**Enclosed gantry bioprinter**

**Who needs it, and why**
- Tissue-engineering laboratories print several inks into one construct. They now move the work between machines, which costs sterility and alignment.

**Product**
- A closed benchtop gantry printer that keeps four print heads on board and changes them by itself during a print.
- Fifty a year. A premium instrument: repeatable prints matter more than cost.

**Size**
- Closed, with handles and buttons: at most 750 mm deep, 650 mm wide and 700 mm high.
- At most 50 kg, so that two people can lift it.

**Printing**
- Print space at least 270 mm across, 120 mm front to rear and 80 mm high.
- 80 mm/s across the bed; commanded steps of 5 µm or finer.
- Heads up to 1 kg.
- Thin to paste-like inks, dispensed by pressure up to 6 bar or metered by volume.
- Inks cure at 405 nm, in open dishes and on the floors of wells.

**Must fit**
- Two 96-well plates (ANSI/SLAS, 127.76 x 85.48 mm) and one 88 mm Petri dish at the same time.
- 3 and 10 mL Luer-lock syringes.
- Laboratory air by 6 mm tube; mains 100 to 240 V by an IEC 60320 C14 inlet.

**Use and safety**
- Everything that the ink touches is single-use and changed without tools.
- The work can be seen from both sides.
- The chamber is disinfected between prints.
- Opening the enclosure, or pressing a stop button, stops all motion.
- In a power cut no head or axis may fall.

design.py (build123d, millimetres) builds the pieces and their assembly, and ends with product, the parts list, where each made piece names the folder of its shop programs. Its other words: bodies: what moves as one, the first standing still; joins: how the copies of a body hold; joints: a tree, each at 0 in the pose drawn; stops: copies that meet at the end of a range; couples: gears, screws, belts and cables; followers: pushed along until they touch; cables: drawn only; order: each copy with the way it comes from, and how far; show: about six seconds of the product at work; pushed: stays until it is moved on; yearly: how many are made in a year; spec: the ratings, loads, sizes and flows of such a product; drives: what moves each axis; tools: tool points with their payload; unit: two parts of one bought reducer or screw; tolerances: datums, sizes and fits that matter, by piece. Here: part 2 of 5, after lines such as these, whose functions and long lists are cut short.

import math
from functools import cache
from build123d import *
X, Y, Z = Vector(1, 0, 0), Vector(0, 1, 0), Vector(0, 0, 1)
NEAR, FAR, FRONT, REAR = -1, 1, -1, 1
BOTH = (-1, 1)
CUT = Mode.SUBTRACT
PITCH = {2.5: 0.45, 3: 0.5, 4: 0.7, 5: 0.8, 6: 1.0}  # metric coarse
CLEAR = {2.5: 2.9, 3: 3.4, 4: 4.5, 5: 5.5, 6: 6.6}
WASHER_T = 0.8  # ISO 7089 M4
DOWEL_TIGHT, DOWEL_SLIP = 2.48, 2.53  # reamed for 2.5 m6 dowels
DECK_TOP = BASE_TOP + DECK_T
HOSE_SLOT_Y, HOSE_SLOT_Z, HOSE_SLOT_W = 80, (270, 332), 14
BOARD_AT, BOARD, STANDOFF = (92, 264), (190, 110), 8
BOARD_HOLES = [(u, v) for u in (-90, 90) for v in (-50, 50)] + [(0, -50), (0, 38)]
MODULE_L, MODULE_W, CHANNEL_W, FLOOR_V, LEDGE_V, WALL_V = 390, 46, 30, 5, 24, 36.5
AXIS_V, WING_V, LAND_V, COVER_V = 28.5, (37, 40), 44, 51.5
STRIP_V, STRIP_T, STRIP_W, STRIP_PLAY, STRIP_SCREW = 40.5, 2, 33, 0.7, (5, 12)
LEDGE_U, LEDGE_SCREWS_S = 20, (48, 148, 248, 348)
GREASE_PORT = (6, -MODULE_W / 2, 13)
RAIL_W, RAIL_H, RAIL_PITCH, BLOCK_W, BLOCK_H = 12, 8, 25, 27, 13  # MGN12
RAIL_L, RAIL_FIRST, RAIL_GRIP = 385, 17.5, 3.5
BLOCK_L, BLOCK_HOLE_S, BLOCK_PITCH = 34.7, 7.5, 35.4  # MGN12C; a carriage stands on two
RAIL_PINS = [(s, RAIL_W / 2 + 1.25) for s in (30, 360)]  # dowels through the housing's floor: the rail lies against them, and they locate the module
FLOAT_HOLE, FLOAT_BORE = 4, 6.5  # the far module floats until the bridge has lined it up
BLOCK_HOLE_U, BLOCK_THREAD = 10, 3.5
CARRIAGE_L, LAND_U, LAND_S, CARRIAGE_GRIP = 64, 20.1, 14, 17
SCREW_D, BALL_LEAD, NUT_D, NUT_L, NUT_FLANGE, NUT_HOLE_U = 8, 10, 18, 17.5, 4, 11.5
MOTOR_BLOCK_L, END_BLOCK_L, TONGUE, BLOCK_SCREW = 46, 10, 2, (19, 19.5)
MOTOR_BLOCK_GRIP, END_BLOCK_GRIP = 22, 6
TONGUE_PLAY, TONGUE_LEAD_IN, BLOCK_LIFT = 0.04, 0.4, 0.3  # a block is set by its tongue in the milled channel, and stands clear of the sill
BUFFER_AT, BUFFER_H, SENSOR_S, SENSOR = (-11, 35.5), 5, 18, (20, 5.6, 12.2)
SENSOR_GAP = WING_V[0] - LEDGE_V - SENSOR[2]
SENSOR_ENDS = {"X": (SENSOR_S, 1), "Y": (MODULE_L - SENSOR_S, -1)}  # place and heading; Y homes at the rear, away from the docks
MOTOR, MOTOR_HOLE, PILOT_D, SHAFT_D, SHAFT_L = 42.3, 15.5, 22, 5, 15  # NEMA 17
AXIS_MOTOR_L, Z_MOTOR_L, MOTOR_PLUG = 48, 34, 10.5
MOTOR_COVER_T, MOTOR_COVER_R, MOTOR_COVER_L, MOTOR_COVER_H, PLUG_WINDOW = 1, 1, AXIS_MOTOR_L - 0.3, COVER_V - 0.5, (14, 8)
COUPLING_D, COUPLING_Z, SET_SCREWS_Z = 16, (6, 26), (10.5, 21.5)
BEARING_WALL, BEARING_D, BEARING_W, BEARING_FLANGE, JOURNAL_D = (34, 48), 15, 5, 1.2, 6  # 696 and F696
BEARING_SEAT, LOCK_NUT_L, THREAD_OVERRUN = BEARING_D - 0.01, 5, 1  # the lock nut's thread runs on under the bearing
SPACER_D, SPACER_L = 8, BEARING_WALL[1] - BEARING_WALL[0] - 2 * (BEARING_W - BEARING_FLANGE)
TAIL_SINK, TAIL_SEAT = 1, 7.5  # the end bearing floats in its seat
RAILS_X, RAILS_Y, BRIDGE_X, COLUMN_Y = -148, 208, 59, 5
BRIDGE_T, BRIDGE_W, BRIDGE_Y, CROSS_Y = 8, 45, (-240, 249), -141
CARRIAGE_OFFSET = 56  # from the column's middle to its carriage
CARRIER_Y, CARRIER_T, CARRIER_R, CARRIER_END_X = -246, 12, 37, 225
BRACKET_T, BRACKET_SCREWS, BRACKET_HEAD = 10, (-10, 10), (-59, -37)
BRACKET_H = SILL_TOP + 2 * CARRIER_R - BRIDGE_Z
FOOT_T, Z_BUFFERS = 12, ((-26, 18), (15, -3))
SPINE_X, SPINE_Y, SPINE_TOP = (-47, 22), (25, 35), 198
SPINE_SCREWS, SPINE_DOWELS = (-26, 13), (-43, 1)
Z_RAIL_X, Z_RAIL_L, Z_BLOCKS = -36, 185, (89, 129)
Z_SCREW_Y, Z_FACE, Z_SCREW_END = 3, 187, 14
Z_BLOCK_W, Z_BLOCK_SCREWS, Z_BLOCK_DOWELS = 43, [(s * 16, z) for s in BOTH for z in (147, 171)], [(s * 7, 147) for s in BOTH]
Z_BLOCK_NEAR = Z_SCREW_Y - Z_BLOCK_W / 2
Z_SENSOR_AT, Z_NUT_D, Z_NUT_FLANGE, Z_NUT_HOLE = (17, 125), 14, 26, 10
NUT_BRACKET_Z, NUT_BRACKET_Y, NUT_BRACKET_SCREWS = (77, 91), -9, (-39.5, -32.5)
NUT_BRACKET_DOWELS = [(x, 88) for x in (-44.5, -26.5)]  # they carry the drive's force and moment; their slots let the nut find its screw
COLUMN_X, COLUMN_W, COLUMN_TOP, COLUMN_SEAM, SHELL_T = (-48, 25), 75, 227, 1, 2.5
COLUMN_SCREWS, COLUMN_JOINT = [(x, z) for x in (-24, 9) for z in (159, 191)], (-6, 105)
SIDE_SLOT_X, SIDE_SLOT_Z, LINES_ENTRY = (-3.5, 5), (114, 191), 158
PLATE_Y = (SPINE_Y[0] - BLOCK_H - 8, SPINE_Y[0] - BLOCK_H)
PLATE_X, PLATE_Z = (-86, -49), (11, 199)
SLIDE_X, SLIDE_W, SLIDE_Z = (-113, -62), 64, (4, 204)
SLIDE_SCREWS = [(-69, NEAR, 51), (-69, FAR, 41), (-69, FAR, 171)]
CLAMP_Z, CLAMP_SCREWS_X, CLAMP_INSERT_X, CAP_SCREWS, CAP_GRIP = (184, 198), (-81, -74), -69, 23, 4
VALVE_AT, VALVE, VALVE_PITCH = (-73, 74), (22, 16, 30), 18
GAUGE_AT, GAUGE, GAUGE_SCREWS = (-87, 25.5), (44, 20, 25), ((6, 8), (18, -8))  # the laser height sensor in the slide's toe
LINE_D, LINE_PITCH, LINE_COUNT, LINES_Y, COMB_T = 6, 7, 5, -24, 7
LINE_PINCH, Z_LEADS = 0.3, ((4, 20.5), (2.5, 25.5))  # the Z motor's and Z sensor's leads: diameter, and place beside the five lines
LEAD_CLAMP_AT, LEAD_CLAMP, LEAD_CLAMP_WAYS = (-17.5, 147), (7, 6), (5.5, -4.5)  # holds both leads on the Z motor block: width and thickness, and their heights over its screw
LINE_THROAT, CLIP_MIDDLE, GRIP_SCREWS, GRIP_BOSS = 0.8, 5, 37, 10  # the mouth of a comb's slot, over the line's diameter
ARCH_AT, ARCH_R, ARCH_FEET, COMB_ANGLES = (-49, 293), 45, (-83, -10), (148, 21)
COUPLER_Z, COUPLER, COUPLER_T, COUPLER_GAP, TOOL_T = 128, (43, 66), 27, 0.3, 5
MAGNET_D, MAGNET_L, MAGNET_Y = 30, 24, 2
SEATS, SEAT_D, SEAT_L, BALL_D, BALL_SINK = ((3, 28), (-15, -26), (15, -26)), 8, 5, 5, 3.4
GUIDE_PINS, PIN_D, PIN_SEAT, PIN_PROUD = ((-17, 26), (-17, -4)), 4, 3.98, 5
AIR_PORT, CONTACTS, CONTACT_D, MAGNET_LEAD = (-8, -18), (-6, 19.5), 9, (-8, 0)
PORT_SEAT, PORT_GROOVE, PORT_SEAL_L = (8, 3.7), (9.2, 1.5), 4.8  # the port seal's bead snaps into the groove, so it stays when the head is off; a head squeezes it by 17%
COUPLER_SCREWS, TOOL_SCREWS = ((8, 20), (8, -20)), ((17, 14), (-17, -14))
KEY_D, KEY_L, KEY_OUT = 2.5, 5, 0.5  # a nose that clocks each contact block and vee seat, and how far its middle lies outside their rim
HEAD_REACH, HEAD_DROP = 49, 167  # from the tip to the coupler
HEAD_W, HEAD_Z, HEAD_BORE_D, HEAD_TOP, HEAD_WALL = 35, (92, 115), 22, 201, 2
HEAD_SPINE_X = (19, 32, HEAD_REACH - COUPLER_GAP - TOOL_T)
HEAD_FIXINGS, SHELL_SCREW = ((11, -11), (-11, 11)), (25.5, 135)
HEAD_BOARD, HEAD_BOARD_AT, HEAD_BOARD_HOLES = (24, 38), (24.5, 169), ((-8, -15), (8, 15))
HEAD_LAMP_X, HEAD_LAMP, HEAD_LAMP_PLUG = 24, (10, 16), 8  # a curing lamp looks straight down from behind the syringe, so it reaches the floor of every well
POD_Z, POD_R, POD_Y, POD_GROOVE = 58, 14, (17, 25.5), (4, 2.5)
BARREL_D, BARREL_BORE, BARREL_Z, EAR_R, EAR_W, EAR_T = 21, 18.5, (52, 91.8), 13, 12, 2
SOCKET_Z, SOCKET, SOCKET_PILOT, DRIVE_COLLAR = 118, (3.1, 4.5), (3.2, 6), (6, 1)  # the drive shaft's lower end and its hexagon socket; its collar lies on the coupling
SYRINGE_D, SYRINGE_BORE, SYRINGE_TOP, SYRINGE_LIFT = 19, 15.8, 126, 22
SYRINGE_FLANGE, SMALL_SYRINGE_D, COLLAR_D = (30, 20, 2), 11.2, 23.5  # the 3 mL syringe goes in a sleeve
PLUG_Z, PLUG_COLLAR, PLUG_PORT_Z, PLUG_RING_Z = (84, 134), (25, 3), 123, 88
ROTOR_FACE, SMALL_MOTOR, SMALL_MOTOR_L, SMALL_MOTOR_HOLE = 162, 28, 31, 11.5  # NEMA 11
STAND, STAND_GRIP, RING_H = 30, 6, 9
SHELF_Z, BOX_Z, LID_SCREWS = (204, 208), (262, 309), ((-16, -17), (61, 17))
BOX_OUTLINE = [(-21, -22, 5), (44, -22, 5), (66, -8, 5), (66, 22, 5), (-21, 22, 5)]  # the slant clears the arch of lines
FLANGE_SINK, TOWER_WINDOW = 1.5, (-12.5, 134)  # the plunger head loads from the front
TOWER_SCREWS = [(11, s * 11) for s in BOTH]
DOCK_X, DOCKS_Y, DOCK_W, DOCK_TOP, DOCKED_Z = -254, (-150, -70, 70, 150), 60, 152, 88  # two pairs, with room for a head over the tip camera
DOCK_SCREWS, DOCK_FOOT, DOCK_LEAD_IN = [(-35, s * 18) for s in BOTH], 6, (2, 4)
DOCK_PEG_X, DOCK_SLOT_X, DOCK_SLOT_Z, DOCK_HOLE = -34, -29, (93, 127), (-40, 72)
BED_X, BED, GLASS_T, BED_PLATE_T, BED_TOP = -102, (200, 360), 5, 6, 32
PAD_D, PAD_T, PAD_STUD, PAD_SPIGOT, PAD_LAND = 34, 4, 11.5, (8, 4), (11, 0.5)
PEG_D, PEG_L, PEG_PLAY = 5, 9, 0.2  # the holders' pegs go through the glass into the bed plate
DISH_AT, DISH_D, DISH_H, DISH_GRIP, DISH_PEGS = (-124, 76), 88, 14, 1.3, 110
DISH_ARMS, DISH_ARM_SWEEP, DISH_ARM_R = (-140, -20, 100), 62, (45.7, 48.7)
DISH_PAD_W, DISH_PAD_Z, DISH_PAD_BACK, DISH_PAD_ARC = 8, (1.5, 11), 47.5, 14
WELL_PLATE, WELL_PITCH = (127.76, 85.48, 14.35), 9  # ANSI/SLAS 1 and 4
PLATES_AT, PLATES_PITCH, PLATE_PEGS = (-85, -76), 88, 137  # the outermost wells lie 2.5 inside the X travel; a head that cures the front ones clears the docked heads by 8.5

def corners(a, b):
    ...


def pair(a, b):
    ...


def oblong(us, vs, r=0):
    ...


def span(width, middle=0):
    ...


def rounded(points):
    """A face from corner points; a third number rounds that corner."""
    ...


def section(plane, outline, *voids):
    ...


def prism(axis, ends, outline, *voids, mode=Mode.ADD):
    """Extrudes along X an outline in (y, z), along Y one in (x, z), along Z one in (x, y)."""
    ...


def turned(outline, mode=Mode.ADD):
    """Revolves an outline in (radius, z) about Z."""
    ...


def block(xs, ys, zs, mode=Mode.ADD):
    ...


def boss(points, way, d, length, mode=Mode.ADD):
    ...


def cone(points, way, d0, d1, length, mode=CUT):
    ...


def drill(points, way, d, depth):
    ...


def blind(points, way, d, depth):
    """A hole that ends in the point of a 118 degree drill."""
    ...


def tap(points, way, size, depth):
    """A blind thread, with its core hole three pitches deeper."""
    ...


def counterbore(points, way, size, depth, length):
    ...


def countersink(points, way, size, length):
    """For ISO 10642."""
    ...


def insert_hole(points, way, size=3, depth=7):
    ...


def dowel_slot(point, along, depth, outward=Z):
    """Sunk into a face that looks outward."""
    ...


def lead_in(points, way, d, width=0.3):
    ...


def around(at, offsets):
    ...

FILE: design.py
def make_levelling_pad():
    """A thumb wheel on an M6 stud. The bed lies on its land, z = 0, and the bed's magnet pulls on the wheel with 18 N."""
    r, (d, h), (land, gap), low = PAD_D / 2, PAD_SPIGOT, PAD_LAND, -PAD_T - PAD_STUD
    # Its rim is knurled
    with BuildPart() as part:
        turned([(0, h), (d / 2 - 0.8, h), (d / 2, h - 0.8), (d / 2, 0), (land / 2, 0), (land / 2, -gap), (r - 0.3, -gap), (r, -gap - 0.3), (r, 0.3 - PAD_T), (r - 0.3, -PAD_T),
                (2.3, -PAD_T), (2.3, -PAD_T - 2), (3, -PAD_T - 2), (3, low + 0.7), (2.3, low), (0, low)])
    return part.part


def dish_pad_seat(start):
    """Its X points outward and its Y up, from the dish's axis."""
    outward = X.rotate(Axis.Z, start + DISH_PAD_ARC / 2)
    return Plane((0, 0, 0), outward, outward.cross(Z))


def dish_pad_outline():
    (z0, z1), nose = DISH_PAD_Z, DISH_D / 2 - DISH_GRIP
    return [(DISH_PAD_BACK, z0), (DISH_PAD_BACK, z1), (DISH_D / 2 + 1.2, z1), (nose, z0 + 2.5), (nose, z0)]


def make_dish_pad():
    """Its ramp leads in a dish of 86 to 90; it is drawn into the dish by as much as its arm springs back."""
    with BuildPart() as part:
        prism(Z, span(DISH_PAD_W), dish_pad_outline())
    return part.part


def pegs(pitch):
    boss(pair(pitch / 2, 0), -Z, PEG_D, PEG_L - 1)
    cone(at_z(pair(pitch / 2, 0), 1 - PEG_L), -Z, PEG_D, PEG_D - 2, 1, Mode.ADD)


def make_dish_holder():
    """Three spring arms press rubber pads on the dish, and two fixed pads limit its shift; the tongue hooks over the bed's front edge."""
    def arc(r0, r1, z0, z1, start, angle):
        revolve(section(Plane.XZ.rotated((0, 0, start)), oblong((r0, r1), (z0, z1))), Axis.Z, angle)
    r, edge = DISH_D / 2, BED_X - BED[0] / 2 - DISH_AT[0] - 0.3
    with BuildPart() as part:
        prism(Z, (0, 3), oblong(span(118), span(112), 44))
        drill([(0, 0)], Z, 103, 3)
        turned([(51.5, 0), (54.5, 0), (54.5, 9, 1), (51.5, 9, 1)])
        for start in DISH_ARMS:
            arc(DISH_ARM_R[0], 52.5, 1, 9, start + DISH_ARM_SWEEP, 10)
            arc(*DISH_ARM_R, 1, 9, start, DISH_ARM_SWEEP + 4)
            arc(r + 1.2, DISH_ARM_R[1], 1, DISH_PAD_Z[1], start, DISH_PAD_ARC)
            extrude(section(dish_pad_seat(start), oblong((r, DISH_PAD_BACK), (0.5, DISH_PAD_Z[1] + 1))), DISH_PAD_W / 2 + 0.1, both=True, mode=CUT)
        for start in (-50, 70):
            arc(r + 1.5, 52.5, 1, 9, start + 8, 8)
        pegs(DISH_PEGS)
        prism(Z, (0, 10), [(-46, -7), (-46, 7), (-53, 7, 3), (-60, 3, 8), (edge - 3, 3, 1), (edge - 3, -3, 1), (-60, -3, 8), (-53, -7, 3)])
        block((edge - 3, edge), span(4), (-4, 0))
    return part.part


def make_plate_frame():
    pocket = WELL_PLATE[0] + 0.6, WELL_PLATE[1] + 0.6
    with BuildPart() as part:
        prism(Z, (0, 10), oblong(span(146), span(2 * PLATES_PITCH + 3), 3))
        fillet(part.faces().sort_by(Axis.Z)[-1].edges(), 1)
        for y in span(PLATES_PITCH):
            prism(Z, (0, 10), oblong(span(pocket[0]), span(pocket[1], y), 1), mode=CUT)
            for s in BOTH:
                prism(Z, (5, 10), oblong(span(8, s * pocket[0] / 2), span(30, y), 3), mode=CUT)  # room for a finger
        pegs(PLATE_PEGS)
    return part.part


def make_dock():
    """Built about a docked head's axis, on the deck. The head's pods lie in the cradles, and ribs run in their grooves."""
    top, pod, inside = DOCK_TOP - DECK_TOP, DOCKED_Z + POD_Z - DECK_TOP, POD_Y[1] + 0.5
    ramp, fall = DOCK_LEAD_IN
    with BuildPart() as part:
        prism(Y, span(DOCK_W), [(-50, 0), (-25, 0), (-25, 23, 10), (21, 76, 6), (21, top, 2), (-33, top, 3), (-50, top - 15, 6)])
        block((-47, 22), span(2 * inside), (DOCK_FOOT, top + 1), CUT)
        prism(X, (-30, 22), [(-inside, top), (-inside - ramp, top), (-inside, top - fall)], mode=CUT)
        prism(Y, (-inside, -POD_Y[0] - 0.5), [(-18, pod), (-18, pod - 20, 4), (18, pod - 20, 4), (18, pod)])
        drill([(0, -inside, pod + 0.25)], Y, 2 * POD_R + 0.5, inside)
        rib, crest = POD_GROOVE[0] / 2 - 0.2, POD_GROOVE[1] - POD_Y[1] - 0.3
        prism(Y, (-inside - ramp, crest), [(-rib, pod - 16), (rib, pod - 16), (rib, top - 2), (0.5, top), (-0.5, top), (-rib, top - 2)])
        prism(X, span(2 * rib), [(crest, top), (crest - ramp, top), (crest, top - fall)], mode=CUT)
        prism(Y, (-DOCK_W / 2, -inside), oblong(span(3, DOCK_SLOT_X), [z - DECK_TOP for z in DOCK_SLOT_Z], 1.4), mode=CUT)
        drill([(DOCK_HOLE[0], -inside, DOCK_HOLE[1] - DECK_TOP)], -Y, 6, DOCK_W / 2 - inside)
        split(bisect_by=Plane.XZ)
        mirror(about=Plane.XZ)
        drill(DOCK_SCREWS, Z, CLEAR[4], DOCK_FOOT)
        boss([(DOCK_PEG_X, 0, DOCK_FOOT)], Z, SMALL_SYRINGE_D - 0.4, 10)  # keeps a syringe sleeve
    return part.part


# ======== Linear modules
def rail_holes(length):
    return [RAIL_FIRST + k * RAIL_PITCH for k in range(int((length - RAIL_FIRST) // RAIL_PITCH) + 1)]


def rail_screws(length):
    return rail_holes(length)[::2]


def housing_profile(stock=0):
    """With stock on the underside and in the channel, it is the extrusion."""
    w, c = MODULE_W / 2, CHANNEL_W / 2
    lines = [p for v in (5, 19) for p in ((w, v), (w - 0.5, v + 0.5), (w, v + 1))]
    half = [(w, -stock, stock / 2), *lines, (w, LEDGE_V, 0.5), (c + 2, LEDGE_V), (c + 2, WALL_V, 1), (c - stock, WALL_V, stock / 2), (c - stock, FLOOR_V + stock, stock / 2)]
    return half + [(-u, *rest) for u, *rest in reversed(half)]


def make_axis_housing():
    """Underside and dowel holes are milled first; standing on them, rail seat, channel and both ends are cut in one set-up."""
    with BuildPart() as part:
        prism(X, (0, MODULE_L), housing_profile())
        drill([((MODULE_L - RAIL_L) / 2 + s, 0) for s in rail_screws(RAIL_L)], Z, 3, FLOOR_V)
        drill([(s, k * LEDGE_U) for s in LEDGE_SCREWS_S for k in BOTH], Z, CLEAR[3], LEDGE_V)
        drill([GREASE_PORT], Y, 3, (MODULE_W - CHANNEL_W) / 2)
        drill(RAIL_PINS, Z, DOWEL_TIGHT, FLOOR_V)
        tap([(s, LEDGE_U, LEDGE_V) for s, _ in SENSOR_ENDS.values()], -Z, 3, 7)
        for s, way in ((0, X), (MODULE_L, -X)):
            tap([(s, k * BLOCK_SCREW[0], BLOCK_SCREW[1]) for k in BOTH], way, 3, 9)
    return part.part


def make_cover_strip():
    s, u = STRIP_SCREW
    with BuildPart() as part:
        prism(Z, (0, STRIP_T), oblong(span(MODULE_L + 2 * END_BLOCK_L), span(STRIP_W), 1))
        drill(corners(MODULE_L / 2 + s, u), Z, CLEAR[3], STRIP_T)
    return part.part


def carriage_screws():
    """The holes of its two blocks, but for the pair that lies under the nut."""
    return [p for s in span(BLOCK_PITCH) for p in around((s, 0), corners(BLOCK_HOLE_S, BLOCK_HOLE_U)) if p[0] > NUT_L - CARRIAGE_L / 2]


def make_carriage():
    """Built on its rail blocks, z = 0. The wings pass out under the cover strip."""
    low = FLOOR_V + BLOCK_H
    body, w, land = CHANNEL_W / 2 - 0.5, MODULE_W / 2, STRIP_W / 2 + STRIP_PLAY
    half = [(body, low), (body, WING_V[0]), (w, WING_V[0]), (w, LAND_V), (land, LAND_V), (land, WING_V[1])]
    axis, end, top = AXIS_V - low, -CARRIAGE_L / 2, LAND_V - low
    with BuildPart() as part:
        prism(X, span(CARRIAGE_L), [(u, v - low) for u, v in half] + [(-u, v - low) for u, v in reversed(half)])
        drill([(end, 0, axis)], X, SCREW_D + 2, CARRIAGE_L)
        drill([(end, 0, axis)], X, NUT_D + 0.1, NUT_L + 0.3)
        lead_in([(end, 0, axis)], X, NUT_D + 0.1)
        tap([(end, k * NUT_HOLE_U, axis) for k in BOTH], X, 3, 7)
        counterbore([(s, u, WING_V[1] - low) for s, u in carriage_screws()], -Z, 3, WING_V[1] - low - CARRIAGE_GRIP, top)
        drill([(s, u, top) for s, u in corners(LAND_S, LAND_U)], -Z, 3, LAND_V - WING_V[0])
        drill([(0, k * LAND_U, top) for k in BOTH], -Z, DOWEL_TIGHT, LAND_V - WING_V[0])
    return part.part


def tongue(part, end):
    """Pilots a block in the housing's channel; it reaches from x = 0 to end."""
    prism(X, (0, end), oblong(span(CHANNEL_W - 2 * TONGUE_PLAY), (FLOOR_V + TONGUE_PLAY, STRIP_V), 2))
    chamfer(part.faces().sort_by(Axis.X)[-1 if end > 0 else 0].edges(), TONGUE_LEAD_IN)


def drive_bores(face):
    """The seats of a motor, its coupling and the two bearings, along the Z of face."""
    way = face.z_dir
    drill([face.origin], way, BEARING_SEAT, BEARING_WALL[1])
    drill([face.origin], way, PILOT_D + 0.1, BEARING_WALL[0])
    lead_in([face.origin], way, PILOT_D + 0.1)
    lead_in([face.from_local_coords((0, 0, BEARING_WALL[1]))], -way, BEARING_SEAT)
    tap([face.from_local_coords(p) for p in corners(MOTOR_HOLE, MOTOR_HOLE)], way, 3, 7)
    drill([face.from_local_coords((0, 0, z)) for z in SET_SCREWS_Z], face.x_dir, 6, 30)  # for the coupling's key


MODULE_FACE = Plane((-MOTOR_BLOCK_L, 0, AXIS_V), Y, X)
Z_MOTOR_FACE = Plane((0, Z_SCREW_Y, Z_FACE), -Y, -Z)


def motor_block_side(end=0):
    return [(end, BLOCK_LIFT), (end, STRIP_V), (-END_BLOCK_L - 4, STRIP_V, 9), (-END_BLOCK_L - 15, COVER_V, 2), (-MOTOR_BLOCK_L, COVER_V), (-MOTOR_BLOCK_L, BLOCK_LIFT)]


def make_motor_block():
    with BuildPart() as part:
        prism(Y, span(MODULE_W), motor_block_side())
        tongue(part, TONGUE)
        drive_bores(MODULE_FACE)
        counterbore([(-MOTOR_BLOCK_L, k * BLOCK_SCREW[0], BLOCK_SCREW[1]) for k in BOTH], X, 3, MOTOR_BLOCK_L - MOTOR_BLOCK_GRIP, MOTOR_BLOCK_L)
        tap([(-STRIP_SCREW[0], k * STRIP_SCREW[1], STRIP_V) for k in BOTH], -Z, 3, 7)
    return part.part


def make_end_block():
    seat = [(-TONGUE, 0, AXIS_V)]
    with BuildPart() as part:
        prism(X, (0, END_BLOCK_L), [(-MODULE_W / 2, BLOCK_LIFT), (MODULE_W / 2, BLOCK_LIFT), (MODULE_W / 2, STRIP_V, 4), (-MODULE_W / 2, STRIP_V, 4)])
        tongue(part, -TONGUE)
        drill(seat, X, BEARING_D, TAIL_SEAT)
        lead_in(seat, X, BEARING_D)
        counterbore([(END_BLOCK_L, k * BLOCK_SCREW[0], BLOCK_SCREW[1]) for k in BOTH], -X, 3, END_BLOCK_L - END_BLOCK_GRIP, END_BLOCK_L)
        tap([(STRIP_SCREW[0], k * STRIP_SCREW[1], STRIP_V) for k in BOTH], -Z, 3, 7)
    return part.part


def make_bearing_spacer():
    """Lies between the two inner rings, so that the lock nut clamps them and not the balls; faced to suit its block."""
    with BuildPart() as part:
        turned(oblong((JOURNAL_D / 2 + 0.05, SPACER_D / 2), (0, SPACER_L)))
    return part.part


def make_motor_cover():
    """The underside of its top is z = 0, and its end lies on the motor's back, x = 0."""
    t, r, w, low, axis = MOTOR_COVER_T, MOTOR_COVER_R, MODULE_W / 2, MOTOR_COVER_T - MOTOR_COVER_H, AXIS_V - COVER_V + MOTOR_COVER_T
    with BuildPart() as part:
        prism(X, (r + t, MOTOR_COVER_L), [(-w, low), (-w, t, r + t), (w, t, r + t), (w, low), (w - t, low), (w - t, 0, r), (t - w, 0, r), (t - w, low)])
        prism(Y, span(2 * (w - 2 * t - r)), [(-t, low), (-t, t, r + t), (r + t, t), (r + t, 0), (0, 0, r), (0, low)])
        drill([(0, u, axis + v) for u, v in corners(MOTOR_HOLE, MOTOR_HOLE)], -X, CLEAR[3], t)
        prism(X, (-t, 0), oblong(span(PLUG_WINDOW[0]), span(PLUG_WINDOW[1], axis - MOTOR_PLUG), 1), mode=CUT)
    return part.part


def bridge_screws(side):
    return [(s, side * RAILS_Y + u) for s, u in corners(LAND_S, LAND_U)]


def bridge_pins(z):
    """The holes, and the slots, for the dowels of the near carriage and of the cross module."""
    return list(zip([(0, k * LAND_U - RAILS_Y, z) for k in BOTH], [(-u, CROSS_Y + s, z) for s, u in RAIL_PINS]))


def make_bridge_plate():
    holes, slots = bridge_pins(BRIDGE_T)
    with BuildPart() as part:
        block(span(BRIDGE_W), BRIDGE_Y, (0, BRIDGE_T))
        counterbore([(*p, BRIDGE_T) for p in bridge_screws(NEAR)], -Z, 3, 4, BRIDGE_T)
        drill(bridge_screws(FAR), Z, FLOAT_HOLE, BRIDGE_T)
        drill([(*p, BRIDGE_T) for p in bridge_screws(FAR)], -Z, FLOAT_BORE, 4)
        drill(holes, -Z, DOWEL_SLIP, BRIDGE_T)
        for slot in slots:
            dowel_slot(slot, Y, BRIDGE_T)
        drill([(k * LEDGE_U, CROSS_Y + s) for s in LEDGE_SCREWS_S for k in BOTH], Z, 3, BRIDGE_T)
        tap([(x, BRIDGE_Y[0], BRIDGE_T / 2) for x in BRACKET_SCREWS], Y, 3, 6)
    return part.part


def make_carrier_bracket():
    """Built from the lower edge of the bridge plate's end."""
    x0, x1 = BRACKET_HEAD
    middle = CARRIER_Y - BRIDGE_Y[0]
    with BuildPart() as part:
        prism(Y, (-BRACKET_T, 0), [(x0, BRACKET_H, 1), (x1, BRACKET_H, 2), (-2, 13, 3), (17, 13, 2), (17, -3, 2), (-23, -3, 2), (-25, 10, 3), (x0, BRACKET_H - 8, 2)])
        block((x0 + 1, x1 - 2), span(2 * CARRIER_T, middle), (BRACKET_H - 5, BRACKET_H))
        counterbore([(x, -BRACKET_T, BRIDGE_T / 2) for x in BRACKET_SCREWS], Y, 3, 3, BRACKET_T)
        insert_hole([(x0 + 10, middle, BRACKET_H)], -Z)
    return part.part


# ======== Column
def make_column_foot():
    y = sum(SPINE_Y) / 2
    with BuildPart() as part:
        prism(Z, (0, FOOT_T), [(SPINE_X[0], 14, 2), (25, 14, 2), (25, CARRIAGE_OFFSET + 20, 4), (-26, CARRIAGE_OFFSET + 20, 4), (SPINE_X[0], 40, 4)])
        counterbore([(u, CARRIAGE_OFFSET + s, FOOT_T) for u, s in corners(LAND_U, LAND_S)], -Z, 3, FOOT_T - 4, FOOT_T)
        counterbore([(x, y) for x in SPINE_SCREWS], Z, 5, 6, FOOT_T)
        drill([(k * LAND_U, CARRIAGE_OFFSET) for k in BOTH] + [(x, y) for x in SPINE_DOWELS], Z, DOWEL_SLIP, FOOT_T)
    return part.part


def make_spine():
    y0, y1 = SPINE_Y
    with BuildPart() as part:
        prism(Y, SPINE_Y, [(SPINE_X[0], FOOT_T), (SPINE_X[1], FOOT_T), (SPINE_X[1], SPINE_TOP, 3), (SPINE_X[0], SPINE_TOP, 3)])
        drill([(Z_RAIL_X, y0, FOOT_T + z) for z in rail_screws(Z_RAIL_L)] + [(x, y0, z) for x, z in (*COLUMN_SCREWS, Z_SENSOR_AT)], Y, 3, y1 - y0)
        counterbore([(x, y1, z) for x, z in Z_BLOCK_SCREWS], -Y, 4, 5, y1 - y0)
        drill([(x, y0, z) for x, z in Z_BLOCK_DOWELS], Y, DOWEL_SLIP, y1 - y0)
        tap([(x, (y0 + y1) / 2, FOOT_T) for x in SPINE_SCREWS], Z, 5, 11)
        blind([(x, (y0 + y1) / 2, FOOT_T) for x in SPINE_DOWELS], Z, DOWEL_TIGHT, 7)
    return part.part


def make_z_motor_block():
    with BuildPart() as part:
        prism(Z, (Z_FACE - BEARING_WALL[1], Z_FACE), oblong(span(Z_BLOCK_W), (Z_BLOCK_NEAR, SPINE_Y[0]), 1))
        drive_bores(Z_MOTOR_FACE)
        tap([(x, SPINE_Y[0], z) for x, z in Z_BLOCK_SCREWS], -Y, 4, 8)
        blind([(x, SPINE_Y[0], z) for x, z in Z_BLOCK_DOWELS], -Y, DOWEL_TIGHT, 7)
        tap([(LEAD_CLAMP_AT[0], Z_BLOCK_NEAR, LEAD_CLAMP_AT[1])], Y, 3, 7)
    return part.part


def make_lead_clamp():
    """Takes the loop's pull off the Z motor's plug and the Z sensor; it lies on y = 0, and the leads run along X."""
    (width, t), (upper, lower) = LEAD_CLAMP, LEAD_CLAMP_WAYS
    with BuildPart() as part:
        prism(X, span(width), [(0, lower - 3.5), (0, upper + 4.5), (-t, upper + 4.5, 2), (-t, lower - 3.5, 2)])
        for (d, _), z in zip(Z_LEADS, LEAD_CLAMP_WAYS):
            drill([(-width / 2, LINE_PINCH - d / 2, z)], X, d, width)
            block(span(width), (LINE_PINCH - d / 2, 0), span(d, z), CUT)
        drill([(0, 0, 0)], -Y, CLEAR[3], t)
    return part.part


def z_block_holes():
    return [(Z_RAIL_X + u, z + s) for z in Z_BLOCKS for u, s in corners(BLOCK_HOLE_U, BLOCK_HOLE_S)]

def make_slide_plate():
    (x0, x1), (z0, z1), (y0, y1) = PLATE_X, PLATE_Z, PLATE_Y
    back, low, high = Z_RAIL_X + BLOCK_W / 2, Z_BLOCKS[0] - 18, Z_BLOCKS[1] + 18
    threads = [(x, z) for x, _, z in SLIDE_SCREWS] + [(x, sum(NUT_BRACKET_Z) / 2) for x in NUT_BRACKET_SCREWS]
    threads += around(VALVE_AT, pair(0, VALVE_PITCH / 2)) + around(GAUGE_AT, GAUGE_SCREWS)
    with BuildPart() as part:
        prism(Y, PLATE_Y, [(x0, z0, 2), (x1, z0, 2), (x1, low, 6), (back, low, 2), (back, high, 2), (x1, high, 6), (x1, z1, 2), (x0, z1, 2)])
        counterbore([(x, y0, z) for x, z in z_block_holes()], Y, 3, 3, y1 - y0)
        drill([(x, y0, z) for x, z in threads], Y, 3, y1 - y0)
        drill([(x, y0, sum(CLAMP_Z) / 2) for x in CLAMP_SCREWS_X], Y, CLEAR[3], y1 - y0)
        tap([(x0, y, COUPLER_Z + z) for y, z in COUPLER_SCREWS], X, 4, 10)
        for x, z in NUT_BRACKET_DOWELS:
            dowel_slot((x, y0, z), X, y1 - y0, -Y)
    return part.part


def make_nut_bracket():
    z0, z1 = NUT_BRACKET_Z
    y0, y1 = NUT_BRACKET_Y, SPINE_Y[0] - SENSOR[2] - SENSOR_GAP
    with BuildPart() as part:
        prism(Z, NUT_BRACKET_Z, [(COLUMN_X[0], y0, 1), (20, y0, 2), (20, y1, 1), (-17, y1, 1), (-17, PLATE_Y[0], 5), (COLUMN_X[0], PLATE_Y[0], 1)])
        drill([(0, Z_SCREW_Y, z0)], Z, Z_NUT_D + 0.1, z1 - z0)
        lead_in([(0, Z_SCREW_Y, z0)], Z, Z_NUT_D + 0.1)
        tap([(k * Z_NUT_HOLE, Z_SCREW_Y, z0) for k in BOTH], Z, 3, 7.5)
        drill([(x, y0, (z0 + z1) / 2) for x in NUT_BRACKET_SCREWS], Y, CLEAR[3], PLATE_Y[0] - y0)
        blind([(x, PLATE_Y[0], z) for x, z in NUT_BRACKET_DOWELS], -Y, DOWEL_TIGHT, 7)
    return part.part


def on_face(points, x=0):
    return [(x, y, z) for y, z in points]


def across_groove(y, z):
    """The way from a vee seat to its nose; the groove points at the coupler's middle."""
    return (Vector(0, -z, y) * y * z).normalized()


def key_holes(seats=()):
    return [Vector(0, *CONTACTS) - Y * (CONTACT_D / 2 + KEY_OUT)] + [Vector(0, *seat) + across_groove(*seat) * (SEAT_D / 2 + KEY_OUT) for seat in seats]


def make_coupler_block():
    """Built from the middle of its face."""
    with BuildPart() as part:
        prism(X, (0, COUPLER_T), oblong(span(COUPLER[0]), span(COUPLER[1]), 3))
        countersink([(COUPLER_T, MAGNET_Y, 0)], -X, 4, COUPLER_T)
        drill([(0, MAGNET_Y, 0)], X, MAGNET_D + 0.2, MAGNET_L - COUPLER_GAP)
        drill(on_face(SEATS), X, SEAT_D + 0.1, SEAT_L)
        blind(on_face(GUIDE_PINS), X, PIN_SEAT, 12)
        lead_in(on_face(GUIDE_PINS), X, PIN_SEAT)
        counterbore(on_face(COUPLER_SCREWS), X, 4, COUPLER_T - 8, COUPLER_T)
        drill(on_face([CONTACTS]), X, CONTACT_D + 0.1, COUPLER_T)
        blind(key_holes(SEATS), X, KEY_D, KEY_L)
        drill(on_face([AIR_PORT, MAGNET_LEAD]), X, 5 - PITCH[5], COUPLER_T)
        drill(on_face([AIR_PORT]), X, *PORT_SEAT)
        drill(on_face([AIR_PORT], PORT_SEAT[1]), -X, *PORT_GROOVE)
        drill(on_face([AIR_PORT], COUPLER_T), -X, 5, 6)
    return part.part


def line_offsets():
    return [(k - (LINE_COUNT - 1) / 2) * LINE_PITCH for k in range(LINE_COUNT)]


CLAMP_Y = LINES_Y + 8


def clamp_screws(y):
    return [(x, y, sum(CLAMP_Z) / 2) for x in span(2 * CAP_SCREWS, ARCH_FEET[0])]


def clamp_half(y):
    """Reaches from the lines' middle to y."""
    prism(Z, CLAMP_Z, oblong(span(2 * CAP_SCREWS + 8, ARCH_FEET[0]), (y, CLAMP_Y), 0.5))
    drill([(ARCH_FEET[0] + u, CLAMP_Y, CLAMP_Z[0]) for u in line_offsets()], Z, LINE_D - LINE_PINCH, CLAMP_Z[1] - CLAMP_Z[0])


def make_line_clamp():
    with BuildPart() as part:
        clamp_half(PLATE_Y[0])
        insert_hole([(x, PLATE_Y[0], sum(CLAMP_Z) / 2) for x in CLAMP_SCREWS_X], -Y, depth=9)
        insert_hole(clamp_screws(CLAMP_Y), Y, depth=8)
    return part.part


def make_clamp_cap():
    near = SHELL_T - SLIDE_W / 2
    with BuildPart() as part:
        clamp_half(near)
        counterbore(clamp_screws(near), Y, 3, CLAMP_Y - near - CAP_GRIP, CLAMP_Y - near)
        insert_hole([(CLAMP_INSERT_X, near, sum(CLAMP_Z) / 2)], Y)
    return part.part


@cache
def column_shell():
    """Both column covers in one: open below and toward the slide, flared at the foot."""
    (x0, x1), w, low = COLUMN_X, COLUMN_W / 2, FOOT_T + 0.3
    with BuildPart() as part:
        prism(Z, (low, COLUMN_TOP), [(x0, -w, 2), (x1, -w, 4), (x1, w, 4), (x0, w, 2)])
        fillet(part.faces().sort_by(Axis.Z)[-1].edges(), 1.8)
        for s in BOTH:
            root = [(-35, s * (w - 1)), (-20, s * (w + 7)), (x1 - 5, s * (w + 7)), (x1 - 1, s * (w - 1))]
            crest = [(-8, s * (w - 1)), (-7, s * (w - 0.4)), (x1 - 5, s * (w - 0.4)), (x1 - 4, s * (w - 1))]
            loft([section(Plane.XY.offset(low), root), section(Plane.XY.offset(152), crest)], ruled=True)
        block((x0 + SHELL_T, x1 - SHELL_T), span(COLUMN_W - 2 * SHELL_T), (0, COLUMN_TOP - SHELL_T), CUT)
        block((x0 + 1, x0 + 2 * SHELL_T), (2 - w, 20), (150, COLUMN_TOP - 2))  # stiffens the corner of the opening
        prism(X, (x0 - 1, x0 + 2 * SHELL_T), [(-12, 0), (w - SHELL_T, 0), (w - SHELL_T, SLIDE_Z[1], 8), (-12, SLIDE_Z[1], 12)], mode=CUT)
        prism(Y, (-w - 8, -w + 3), oblong(SIDE_SLOT_X, SIDE_SLOT_Z, 2), mode=CUT)
        prism(Z, (COLUMN_TOP - 3, COLUMN_TOP), oblong(span(38, ARCH_FEET[1]), span(9, LINES_Y), 3), mode=CUT)
        drill([(x, w, z) for x, z in COLUMN_SCREWS], -Y, CLEAR[3], SHELL_T)
    return part.part


def make_column_cover():
    x, z = COLUMN_JOINT
    with BuildPart() as part:
        add(column_shell())
        split(bisect_by=Plane.YZ.offset(COLUMN_SEAM - 0.2), keep=Keep.BOTTOM)
        counterbore([(x, -COLUMN_W / 2 - 8, z)], Y, 3, 8, 8 + SHELL_T)
    return part.part


def make_column_back():
    (x, z), inside = COLUMN_JOINT, SHELL_T - COLUMN_W / 2
    with BuildPart() as part:
        add(column_shell())
        split(bisect_by=Plane.YZ.offset(COLUMN_SEAM + 0.2))
        prism(Y, (inside, inside + 8), [(x - 5, z - 5, 3), (COLUMN_SEAM + 10, z - 5), (COLUMN_SEAM + 10, z + 5), (x - 5, z + 5, 3)])
        insert_hole([(x, inside, z)], Y, depth=8)
    return part.part


def make_slide_cover():
    (x0, x1), (z0, z1), w = SLIDE_X, SLIDE_Z, SLIDE_W / 2
    with BuildPart() as part:
        with BuildSketch(Plane.XZ):
            with BuildLine():
                Polyline((x0 - 18, z0), (x1, z0), (x1, z1), (x0, z1), (x0, 82))
                TangentArc((x0, 82), (x0 - 21, 36), tangent=(0, -1))
                Line((x0 - 21, 36), (x0 - 18, z0))
            make_face()
        extrude(amount=w, both=True)
        fillet([e for e in part.edges() if e.center().Z > z0 + 1 and e.center().X < x1 - 1], 2)
        drill([(x0 - 34.5, 0, z0)], Z, 68, 90)  # the hollow that the head hangs in
        block((x0 + SHELL_T, x1), span(SLIDE_W - 2 * SHELL_T), (z0 + SHELL_T, z1 - SHELL_T), CUT)
        prism(X, (x0 - 1, x0 + SHELL_T), oblong(span(COUPLER[0] + 1), span(COUPLER[1] + 1, COUPLER_Z), 3.5), mode=CUT)
        prism(Z, (z0, z0 + SHELL_T), oblong(span(GAUGE[0] - 8, GAUGE_AT[0]), span(14, PLATE_Y[0] - GAUGE[1] / 2), 3), mode=CUT)  # for the height sensor's beam
        block((ARCH_FEET[0] - 19, x1), span(9, CLAMP_Y), (z1 - SHELL_T, z1), CUT)
        for x, side, z in SLIDE_SCREWS:
            reach = w - side * PLATE_Y[side == FAR]
            boss([(x, side * (w - 1), z)], Y * -side, 10, reach - 1)
            counterbore([(x, side * w, z)], Y * -side, 3, reach - SHELL_T, reach)
        drill([(CLAMP_INSERT_X, -w, sum(CLAMP_Z) / 2)], Y, CLEAR[3], SHELL_T)
    return part.part


LINES = [(LINE_D, u) for u in line_offsets()]


def comb(lines, middle=0):
    """Keeps the lines in their order; they run along Z, and snap in from the side."""
    with BuildPart() as part:
        prism(Z, span(COMB_T), oblong(span(54), span(13), 5.5))
        fillet(part.edges().filter_by(Axis.Z, reverse=True), 1.5)
        for d, across in lines:
            u, throat = across - middle, LINE_THROAT * d / 2
            drill([(u, 0, -COMB_T / 2)], Z, d - LINE_PINCH, COMB_T)
            prism(Z, span(COMB_T), [(u - throat, 0), (u + throat, 0), (u + throat, 5), (u + throat + 0.4, 6.5), (u - throat - 0.4, 6.5), (u - throat, 5)], mode=CUT)
    return part.part


def make_arch_comb():
    return comb(LINES)


def slot_level(across):
    """Where a line passes the rear cover, over the middle of the slot."""
    return LINE_PITCH / 2 - across


def grip_screws(x):
    return [(x, y, -GRIP_BOSS / 2) for y in span(2 * GRIP_SCREWS)]


def grip_half(side):
    """The two halves close the rear cover's slot from behind, and take the pull of the loop off the plugs."""
    xs = (0, side * (HOSE_SLOT_W / 2 + 8))
    block(xs, span(2 * GRIP_SCREWS), (-COMB_T, 0))
    for y in span(2 * GRIP_SCREWS):
        prism(X, xs, oblong(span(GRIP_BOSS, y), (-GRIP_BOSS, 0), 1))
    for d, across in LINES + list(Z_LEADS):
        drill([(0, slot_level(across))], -Z, d - LINE_PINCH, COMB_T)


def make_line_grip():
    with BuildPart() as part:
        grip_half(-1)
        insert_hole(grip_screws(0), -X, depth=8)
    return part.part


def make_grip_cap():
    w = HOSE_SLOT_W / 2 + 8
    with BuildPart() as part:
        grip_half(1)
        counterbore(grip_screws(w), -X, 3, w - CAP_GRIP, w)
    return part.part


def make_loop_clip():
    return comb(LINES + list(Z_LEADS), CLIP_MIDDLE)


# ======== Heads
@cache
def head_frame():
    """What all head bodies share: block, spine, arms and pods."""
    w, (z0, z1), (x0, x1, x2) = HEAD_W / 2, HEAD_Z, HEAD_SPINE_X
    inner = w - HEAD_WALL - 0.3
    with BuildPart() as part:
        prism(Z, HEAD_Z, [(-w, -w, 5), (x1, -w), (x1, w), (-w, w, 5)])
        prism(Y, span(HEAD_W), [(x1 - 1, z0), (x1, z0), (x2, z1), (x1 - 1, z1)])
        block((x0, x1), span(2 * inner), (z1, HEAD_TOP))
        prism(Z, (z1, HEAD_TOP), [(x1, -21, 2), (x2, -21), (x2, 21), (x1, 21, 2)])
        # Arms and pods
        for s in BOTH:
            with BuildSketch(Plane.XZ.offset(-s * POD_Y[0])):
                with BuildLine():
                    Line((5, z0 + 1), (19, z0 + 10))
                    ThreePointArc((19, z0 + 10), (23, 80), (11, POD_Z))
                    Line((11, POD_Z), (0, POD_Z + 11))
                    ThreePointArc((0, POD_Z + 11), (6, 81), (5, z0 + 1))
                make_face()
            extrude(amount=5.5, dir=Y * s)
            boss([(0, s * POD_Y[0], POD_Z)], Y * s, 2 * POD_R, POD_Y[1] - POD_Y[0])
            fillet(part.faces().sort_by(Axis.Y)[-1 if s > 0 else 0].edges(), 1)
            outside = (s * (POD_Y[1] - POD_GROOVE[1]), s * POD_Y[1])
            block(span(POD_GROOVE[0]), outside, span(2 * POD_R + 2, POD_Z), CUT)
            prism(Y, outside, [(-POD_R - 1, POD_Z), (-5, POD_Z, 2), (-5, POD_Z - 7, 2), (-POD_R - 1, POD_Z - 7)], mode=CUT)
            block((-POD_R, -9), span(1.6, s * 20), (POD_Z - 11, POD_Z - 5), CUT)
        # The room for the board and the air fitting
        block((x0 + 2.5, x2), span(26), (z1 + 21, HEAD_TOP - 3), CUT)
        block((x0, x2 - 2), span(26), (z1 + 1, z1 + 30), CUT)
        prism(Z, (HEAD_TOP - 3, HEAD_TOP), oblong((x1 - 1, x2 - 1), span(24), 3), mode=CUT)
        drill([(x0, 0, HEAD_TOP - 6.5)], X, 6, 3)
        for s in BOTH:
            boss([(SHELL_SCREW[0], s * inner, SHELL_SCREW[1])], Y * -s, 9, 7)
            insert_hole([(SHELL_SCREW[0], s * inner, SHELL_SCREW[1])], Y * -s)
        posts = [(HEAD_BOARD_AT[0], y, HEAD_BOARD_AT[1] + z) for y, z in HEAD_BOARD_HOLES]
        boss(posts, -X, 6, 4)
        insert_hole(posts, -X, 2.5, 5.5)
        insert_hole([(x2, y, HEAD_DROP + z) for y, z in TOOL_SCREWS], -X)
        drill([(x2, y, HEAD_DROP + z) for y, z in GUIDE_PINS], -X, 5, 2)
        # The curing lamp's seat, and the way for its plug
        drill([(HEAD_LAMP_X, 0, z0)], Z, HEAD_LAMP[0] + 0.3, HEAD_LAMP[1])
        lead_in([(HEAD_LAMP_X, 0, z0)], Z, HEAD_LAMP[0] + 0.3)
        drill([(HEAD_LAMP_X, 0, z0)], Z, HEAD_LAMP_PLUG, z1 + 1 - z0)
    return part.part


def make_head_body():
    z0, z1 = HEAD_Z
    with BuildPart() as part:
        add(head_frame())
        # The bayonet: two jaws under the body
        prism(Y, span(20), [(-16, z0), (-16, z0 - 7, 5), (-13.5, z0 - 11, 1), (13.5, z0 - 11, 1), (16, z0 - 7, 5), (16, z0)])
        drill([(0, 0, z0 - EAR_T - 0.2)], Z, 2 * EAR_R + 0.6, EAR_T + 0.2)
        block(span(14), span(20), (z0 - 11, z0), CUT)
        for s in BOTH:
            block((s * 7, s * 15), (-s * (EAR_W / 2 + 0.3), -s * 10), (z0 - 3, z0))  # the ears stop here
        drill([(0, 0, z0 - 11)], Z, HEAD_BORE_D, z1 - z0 + 11)
        lead_in([(0, 0, z1)], -Z, HEAD_BORE_D, 0.6)
        insert_hole([(*p, z1) for p in HEAD_FIXINGS], -Z)
    return part.part


def thumb_screw_hole(width):
    middle = HEAD_Z[1] + RING_H / 2
    drill([(0, 0, middle)], -Y, CLEAR[3], width)
    insert_hole([(0, -width / 2, middle)], Y, depth=4)


def syringe_slot(z0, z1):
    """Open at the front, with a lead-in."""
    r = SYRINGE_D / 2 + 0.2
    drill([(0, 0, z0)], Z, 2 * r, z1 - z0)
    prism(Z, (z0, z1), [(0, -r), (0, r), (-15, r), (-18, r + 1.5), (-18, -r - 1.5), (-15, -r)], mode=CUT)


def make_plunger_body():
    """It guides the syringe and carries the tower; the plunger's thrust doesn't pass through it."""
    z0, z1 = HEAD_Z
    with BuildPart() as part:
        add(head_frame())
        syringe_slot(z0, z1)
        counterbore(at_z(TOWER_SCREWS, z0), Z, 3, z1 - z0 - STAND_GRIP, z1 - z0)
    return part.part


def make_tool_plate():
    """Built from the middle of the face that meets the coupler."""
    with BuildPart() as part:
        prism(X, (-TOOL_T, 0), oblong(span(COUPLER[0] - 1), span(COUPLER[1]), 3))
        drill(on_face(SEATS), -X, BALL_D + 0.1, BALL_SINK)
        drill(on_face(GUIDE_PINS), -X, PIN_D + 0.5, TOOL_T)
        lead_in(on_face(GUIDE_PINS), -X, PIN_D + 0.5, 0.6)
        countersink(on_face(TOOL_SCREWS), -X, 3, TOOL_T)
        drill(on_face([CONTACTS]), -X, CONTACT_D + 0.1, TOOL_T)
        drill(key_holes(), -X, KEY_D, TOOL_T)
        drill(on_face([AIR_PORT]), -X, 5, TOOL_T)
    return part.part


def circuit_board(size, holes, d):
    with BuildPart() as part:
        prism(Z, (0, 1.6), oblong(span(size[0]), span(size[1])))
        drill(holes, Z, d, 1.6)
    return part.part


def make_head_board():
    return circuit_board(HEAD_BOARD, HEAD_BOARD_HOLES, 2.7)


def make_motion_board():
    return circuit_board(BOARD, BOARD_HOLES, 3.2)


def head_sleeve(top):
    """The shell that goes over a head's spine and is screwed to its sides."""
    w, back = HEAD_W / 2, HEAD_SPINE_X[1] - 0.3
    inner = w - HEAD_WALL - 0.3
    prism(Z, (HEAD_Z[1] + 0.4, top), [(-w, -w, 5), (back, -w), (back, w), (-w, w, 5)])
    prism(Z, (HEAD_Z[1], HEAD_TOP + 0.3), [(-inner, -inner, 2.7), (back, -inner), (back, inner), (-inner, inner, 2.7)], mode=CUT)
    drill([(SHELL_SCREW[0], -w, SHELL_SCREW[1])], Y, CLEAR[3], HEAD_W)


def make_rotary_shell():
    w, back = HEAD_W / 2, HEAD_SPINE_X[1]
    with BuildPart() as part:
        head_sleeve(HEAD_TOP + 2.5)
        prism(Z, span(0.8, 158), oblong((-w - 1, back + 2), span(HEAD_W + 2)), [(0.5 - w, 0.5 - w, 4.5), (back + 1, 0.5 - w), (back + 1, w - 0.5), (0.5 - w, w - 0.5, 4.5)], mode=CUT)
    return part.part


PLUG_OUTLINE = [(3.25, PLUG_Z[0]), (8.5, PLUG_Z[0]), (9.1, PLUG_Z[0] + 1), (9.1, PLUG_RING_Z - 1), (8, PLUG_RING_Z - 1), (8, PLUG_RING_Z + 1), (9.1, PLUG_RING_Z + 1),
                (9.1, HEAD_Z[0]), (10.3, HEAD_Z[0]), (10.8, HEAD_Z[0] + 0.5), (10.8, HEAD_Z[1]), (PLUG_COLLAR[0] / 2, HEAD_Z[1]), (PLUG_COLLAR[0] / 2, HEAD_Z[1] + PLUG_COLLAR[1]),
                (9, HEAD_Z[1] + PLUG_COLLAR[1]), (9, PLUG_Z[1] - 0.5), (8.5, PLUG_Z[1]), (5.3, PLUG_Z[1]), (5, PLUG_Z[1] - 0.3), (5, PLUG_Z[1] - 4), (3.25, PLUG_Z[1] - 4)]
PLUG_FLAT = 8


def make_barrel_plug():
    """Closes the barrel with an O-ring, lets the air in, and holds the drive shaft's lip seal."""
    with BuildPart() as part:
        turned(PLUG_OUTLINE)
        drill([(PLUG_FLAT, 0, PLUG_PORT_Z)], X, 9, 2)
        drill([(PLUG_FLAT, 0, PLUG_PORT_Z)], -X, 5, PLUG_FLAT)
    return part.part


def make_drive_shaft():
    """Along the drive's Z. It stays in the head, on the dry side of the piston; each cartridge's rotor slips into its socket from below."""
    r, end, seat, (collar, width) = SHAFT_D / 2, ROTOR_FACE - SOCKET_Z, COUPLING_Z[1], DRIVE_COLLAR
    with BuildPart() as part:
        turned([(0, DRIVE_END), (r - 0.3, DRIVE_END), (r, DRIVE_END + 0.3), (r, seat), (collar / 2, seat), (collar / 2, seat + width), (r, seat + width), (r, end - 0.8), (r - 0.3, end), (0, end)])
        flat(DRIVE_END, seat)
        blind([(0, 0, end)], -Z, *SOCKET_PILOT)
        lead_in([(0, 0, end)], -Z, SOCKET_PILOT[0])
        socket(end, *SOCKET)
    return part.part


def small_motor_screws():
    return pair(SMALL_MOTOR_HOLE, SMALL_MOTOR_HOLE)


def make_motor_stand():
    z0 = HEAD_Z[1]
    with BuildPart() as part:
        prism(Z, (z0, ROTOR_FACE), oblong(span(STAND), span(STAND), 3))
        drill([(0, 0, z0)], Z, PILOT_D + 0.4, ROTOR_FACE - z0)
        turned(oblong((SHAFT_D / 2 + 1, PILOT_D / 2 + 1), (PLUG_Z[1] + 0.2, PLUG_Z[1] + 1.7)))  # keeps the lip seal in against the air
        drill([(0, 0, z0)], Z, PLUG_COLLAR[0] + 0.4, PLUG_COLLAR[1])
        block((0, STAND), span(11), (z0, PLUG_PORT_Z + 7), CUT)
        drill([(0, 0, ROTOR_FACE - z) for z in SET_SCREWS_Z], -X, 6, STAND)
        counterbore([(*p, ROTOR_FACE) for p in HEAD_FIXINGS], -Z, 3, ROTOR_FACE - z0 - STAND_GRIP, ROTOR_FACE - z0)
        insert_hole([(*p, ROTOR_FACE) for p in small_motor_screws()], -Z, 2.5, 5.5)
    return part.part


def make_syringe_ring():
    """Centres a 10 mL syringe in a head's bore, under a thumb screw."""
    z0 = HEAD_Z[1]
    with BuildPart() as part:
        prism(Z, (z0, z0 + RING_H), oblong(span(STAND), span(STAND), 3))
        boss([(0, 0, z0)], -Z, HEAD_BORE_D - 0.4, 10)
        drill([(0, 0, z0 - 10)], Z, SYRINGE_D + 0.3, RING_H + 10)
        counterbore([(*p, z0 + RING_H) for p in HEAD_FIXINGS], -Z, 3, RING_H - STAND_GRIP + 0.2, RING_H)
        thumb_screw_hole(STAND)
    return part.part


def make_syringe_collar():
    """Stands on the ring and carries the flange of a 10 mL syringe, which sets the needle's height."""
    with BuildPart() as part:
        turned(oblong((SYRINGE_D / 2 + 0.2, COLLAR_D / 2), (0, SYRINGE_LIFT)))
    return part.part


def make_syringe_sleeve():
    """Takes the collar's place for a 3 mL syringe, which is shorter; it is slit, so that the thumb screw closes it."""
    bore, r = SMALL_SYRINGE_D / 2 + 0.15, SYRINGE_D / 2
    with BuildPart() as part:
        turned([(bore, 0), (r - 0.6, 0), (r, 0.6), (r, 18), (COLLAR_D / 2, 18), (COLLAR_D / 2, 20), (7.3, 20), (7.3, 22), (bore, 22)])
        block((0, COLLAR_D), span(1.5), (0, 22), CUT)
        block((-COLLAR_D, -bore - 1.5), span(1.5), (0, 22), CUT)
    return part.part


def make_plunger_tower():
    """A closed frame: the actuator stands on its shelf and the syringe's flange on its floor, so the thrust only stretches the walls to both sides of the syringe."""
    w, back, (z0, z1) = HEAD_W / 2 - HEAD_WALL, HEAD_SPINE_X[1] - 0.3, BOX_Z
    side, foot, seat = HEAD_W / 2, HEAD_Z[1], HEAD_Z[1] + RING_H
    with BuildPart() as part:
        head_sleeve(z0)
        prism(Z, BOX_Z, BOX_OUTLINE)
        fillet(part.faces().filter_by(Axis.Z).filter_by_position(Axis.Z, z0 - 1, z0 + 1)[0].outer_wire().edges(), 2)
        with BuildSketch(Plane.XY.offset(z0 + SHELL_T)) as room:
            add(rounded(BOX_OUTLINE))
            offset(amount=-SHELL_T)
        extrude(room.sketch, z1 - z0, mode=CUT)
        prism(Z, (SHELF_Z[1], z1), oblong((-w, back - HEAD_WALL), span(2 * w), 1), mode=CUT)
        boss([(*p, z1) for p in LID_SCREWS], -Z, 8, 10)
        insert_hole([(*p, z1) for p in LID_SCREWS], -Z)
        drill([(0, 0, HEAD_TOP)], Z, PILOT_D + 0.4, 10)
        insert_hole([(*p, SHELF_Z[1]) for p in small_motor_screws()], -Z, 2.5, 5.5)
        drill([(back + 6, 0, z0)], Z, 11, 3)
        # The floor: the syringe slides in from the front under the plunger, and its flange drops behind two lips
        prism(Z, (foot, seat), oblong(span(STAND), span(STAND), 3))
        prism(Z, (foot + 0.4, seat + FLANGE_SINK), [(-side, -side, 5), (STAND / 2, -side), (STAND / 2, side), (-side, side, 5)])
        block(span(SYRINGE_FLANGE[1] + 0.6), span(2 * w - 0.6), (seat, seat + FLANGE_SINK), CUT)
        prism(Y, span(HEAD_W), [(-HEAD_W, seat + FLANGE_SINK), (TOWER_WINDOW[0], seat + FLANGE_SINK), (*TOWER_WINDOW, 2), (-HEAD_W, TOWER_WINDOW[1])], mode=CUT)
        syringe_slot(foot, seat + FLANGE_SINK)
        thumb_screw_hole(HEAD_W)
        insert_hole(at_z(TOWER_SCREWS, foot), Z)
    return part.part


def make_tower_lid():
    with BuildPart() as part:
        prism(Z, (0, 3), BOX_OUTLINE)
        fillet(part.faces().sort_by(Axis.Z)[-1].edges(), 2)
        countersink([(*p, 3) for p in LID_SCREWS], -Z, 3, 3)
    return part.part


# ======== Bought parts
def socket(top, across, depth):
    with BuildSketch(Plane.XY.offset(top)) as key:
        RegularPolygon(across / 2, 6, major_radius=False)
    extrude(key.sketch, -depth, mode=CUT)


def hexagon(across, z0, z1):
    with BuildSketch(Plane.XY.offset(z0)) as flats:
        RegularPolygon(across / 2, 6, major_radius=False)
    extrude(flats.sketch, z1 - z0)


def standard_size(name):
    return [float(n) for n in name.split()[1].lstrip("M").split("x")]


@cache
def standard(name):
    """A catalogue part, by its standard and size."""
    kind, (d, length) = name.split()[0], (standard_size(name) + [0])[:2]
    r, c = d / 2, 0.12 * d
    shank = [(r, c - length), (r - c, -length), (0, -length)]
    with BuildPart() as part:
        if kind == "ISO4762":
            head, key = {2.5: (4.5, 2), 3: (5.5, 2.5), 4: (7, 3), 5: (8.5, 4)}[d]
            turned([(0, d), (head / 2 - 0.1 * d, d), (head / 2, 0.9 * d), (head / 2, 0), (r, 0), *shank])
            socket(d, key, 0.55 * d)
        elif kind == "ISO7380":
            head, key = {3: (5.7, 2), 4: (7.6, 2.5), 6: (10.5, 4)}[d]
            turned([(0, 0.55 * d), (0.42 * d, 0.55 * d), (0.4 * head, 0.36 * d), (head / 2, 0.1 * d), (head / 2, 0), (r, 0), *shank])
            socket(0.55 * d, key, 0.35 * d)
        elif kind == "ISO10642":
            turned([(0, 0), (1.12 * d, 0), (r, -0.62 * d), *shank])
            socket(0, d / 2 + 0.5, 0.4 * d)
        elif kind == "ISO4026":
            turned([(0, 0), (r, 0), *shank])
            socket(0, r, 0.4 * length)
        elif kind == "ISO4032":
            across, height = {3: (5.5, 2.4), 4: (7, 3.2)}[d]
            hexagon(across, 0, height)
            drill([(0, 0)], Z, d, height)
        elif kind == "ISO10511":
            hexagon(7, 0, 3.2)
            cone([(0, 0, 3.2)], Z, 6.6, 5.6, 1.8, Mode.ADD)
            drill([(0, 0)], Z, d, 5)
        elif kind == "ISO7089":
            turned(oblong((2.15, 4.5), (0, WASHER_T)))
        elif kind == "ISO2338":
            turned([(0, 0), (r - 0.25, 0), (r, 0.25), (r, length - 0.25), (r - 0.25, length), (0, length)])
        elif kind == "INSERT":
            turned(oblong((r, r + 0.5), (-length, 0)))
        elif kind == "STANDOFF":
            turned(oblong((r, 2.1), (0, length)))
        elif kind == "STUD":
            boss([(0, 0)], Z, d, length)
        elif kind == "FOOT":
            cone([(0, 0)], -Z, d, 0.84 * d, length, Mode.ADD)
        elif kind == "BALL":
            Sphere(r)
        elif kind == "ORING":
            Torus((d + length) / 2, length / 2)
    return part.part


def make_rail(length):
    """MGN12, along X from its end."""
    w = RAIL_W / 2
    half = [(w, 0), (w, 4.3), (w - 1, 5.3), (w, 6.3), (w, RAIL_H)]
    with BuildPart() as part:
        prism(X, (0, length), half + [(-u, v) for u, v in reversed(half)])
        counterbore([(s, 0, RAIL_H) for s in rail_holes(length)], -Z, 3, RAIL_H - RAIL_GRIP, RAIL_H)
    return part.part


def make_rail_block():
    w = RAIL_W / 2 + 0.04
    half = [(w, 3), (w, 4.32), (w - 0.98, 5.3), (w, 6.28), (w, RAIL_H + 0.3)]
    with BuildPart() as part:
        prism(X, span(BLOCK_L), [(-BLOCK_W / 2, BLOCK_H), (BLOCK_W / 2, BLOCK_H), (BLOCK_W / 2, 3), *half, *[(-u, v) for u, v in reversed(half)], (-BLOCK_W / 2, 3)])
        drill([(*p, BLOCK_H) for p in corners(BLOCK_HOLE_S, BLOCK_HOLE_U)], -Z, 3, BLOCK_THREAD)
    return part.part


def make_stepper(size, length, hole, tie, plug):
    """The case, with its face on z = 0; its tie screws go through from the back."""
    w, c = size / 2, 0.07 * size
    with BuildPart() as part:
        prism(Z, (-length, 0), [(-w, c - w), (c - w, -w), (w - c, -w), (w, c - w), (w, w - c), (w - c, w), (c - w, w), (-w, w - c)])
        boss([(0, 0)], Z, PILOT_D, 2)
        drill([(0, 0, 2)], -Z, SHAFT_D + 0.06, length - 4)
        drill(corners(hole, hole), -Z, tie, length)
        block(*plug)
    return part.part


def flat(z0, z1):
    block((SHAFT_D / 2 - 0.5, SHAFT_D), span(SHAFT_D), (z0, z1), CUT)


def make_stepper_shaft(length):
    with BuildPart() as part:
        boss([(0, 0, SHAFT_L)], -Z, SHAFT_D, SHAFT_L + length - 6)
        flat(4, SHAFT_L)
    return part.part


def make_coupling():
    (z0, z1), r = COUPLING_Z, COUPLING_D / 2
    folds = [p for z in (13.5, 15.5, 17.5) for p in ((r, z), (r - 2, z), (r - 2, z + 1), (r, z + 1))]
    with BuildPart() as part:
        turned([(SHAFT_D / 2, z0), (r, z0), *folds, (r, z1), (SHAFT_D / 2, z1)])
        drill([(0, 0, z) for z in SET_SCREWS_Z], X, 3, r)
    return part.part


DRIVE_END, JOURNAL_Z = SHAFT_L + 2, (COUPLING_Z[1] + 1, BEARING_WALL[1] + BEARING_FLANGE)
LOCK_NUT_Z = BEARING_WALL[0] - BEARING_FLANGE - LOCK_NUT_L
TAIL_Z = MOTOR_BLOCK_L + MODULE_L - TONGUE + TAIL_SINK


def make_screw_shaft(d, shoulder, end, tail=0):
    """With its ends machined; along the drive's Z. The shoulder bears on the inner ring alone."""
    j, r, seat = JOURNAL_D / 2, d / 2, JOURNAL_Z[1]
    neck = [(shoulder / 2, seat), (shoulder / 2, seat + 1), (r, seat + 2)] if shoulder < d else [(r, seat)]
    far = [(r, end - 0.5), (r - 0.5, end), *([(j, end), (j, end + tail - 0.4), (j - 0.4, end + tail)] if tail else []), (0, end + tail)]
    with BuildPart() as part:
        turned([(0, DRIVE_END), (SHAFT_D / 2 - 0.4, DRIVE_END), (SHAFT_D / 2, DRIVE_END + 0.4), (SHAFT_D / 2, JOURNAL_Z[0]), (j, JOURNAL_Z[0]), (j, seat), *neck, *far])
        flat(DRIVE_END, COUPLING_Z[1])
    return part.part
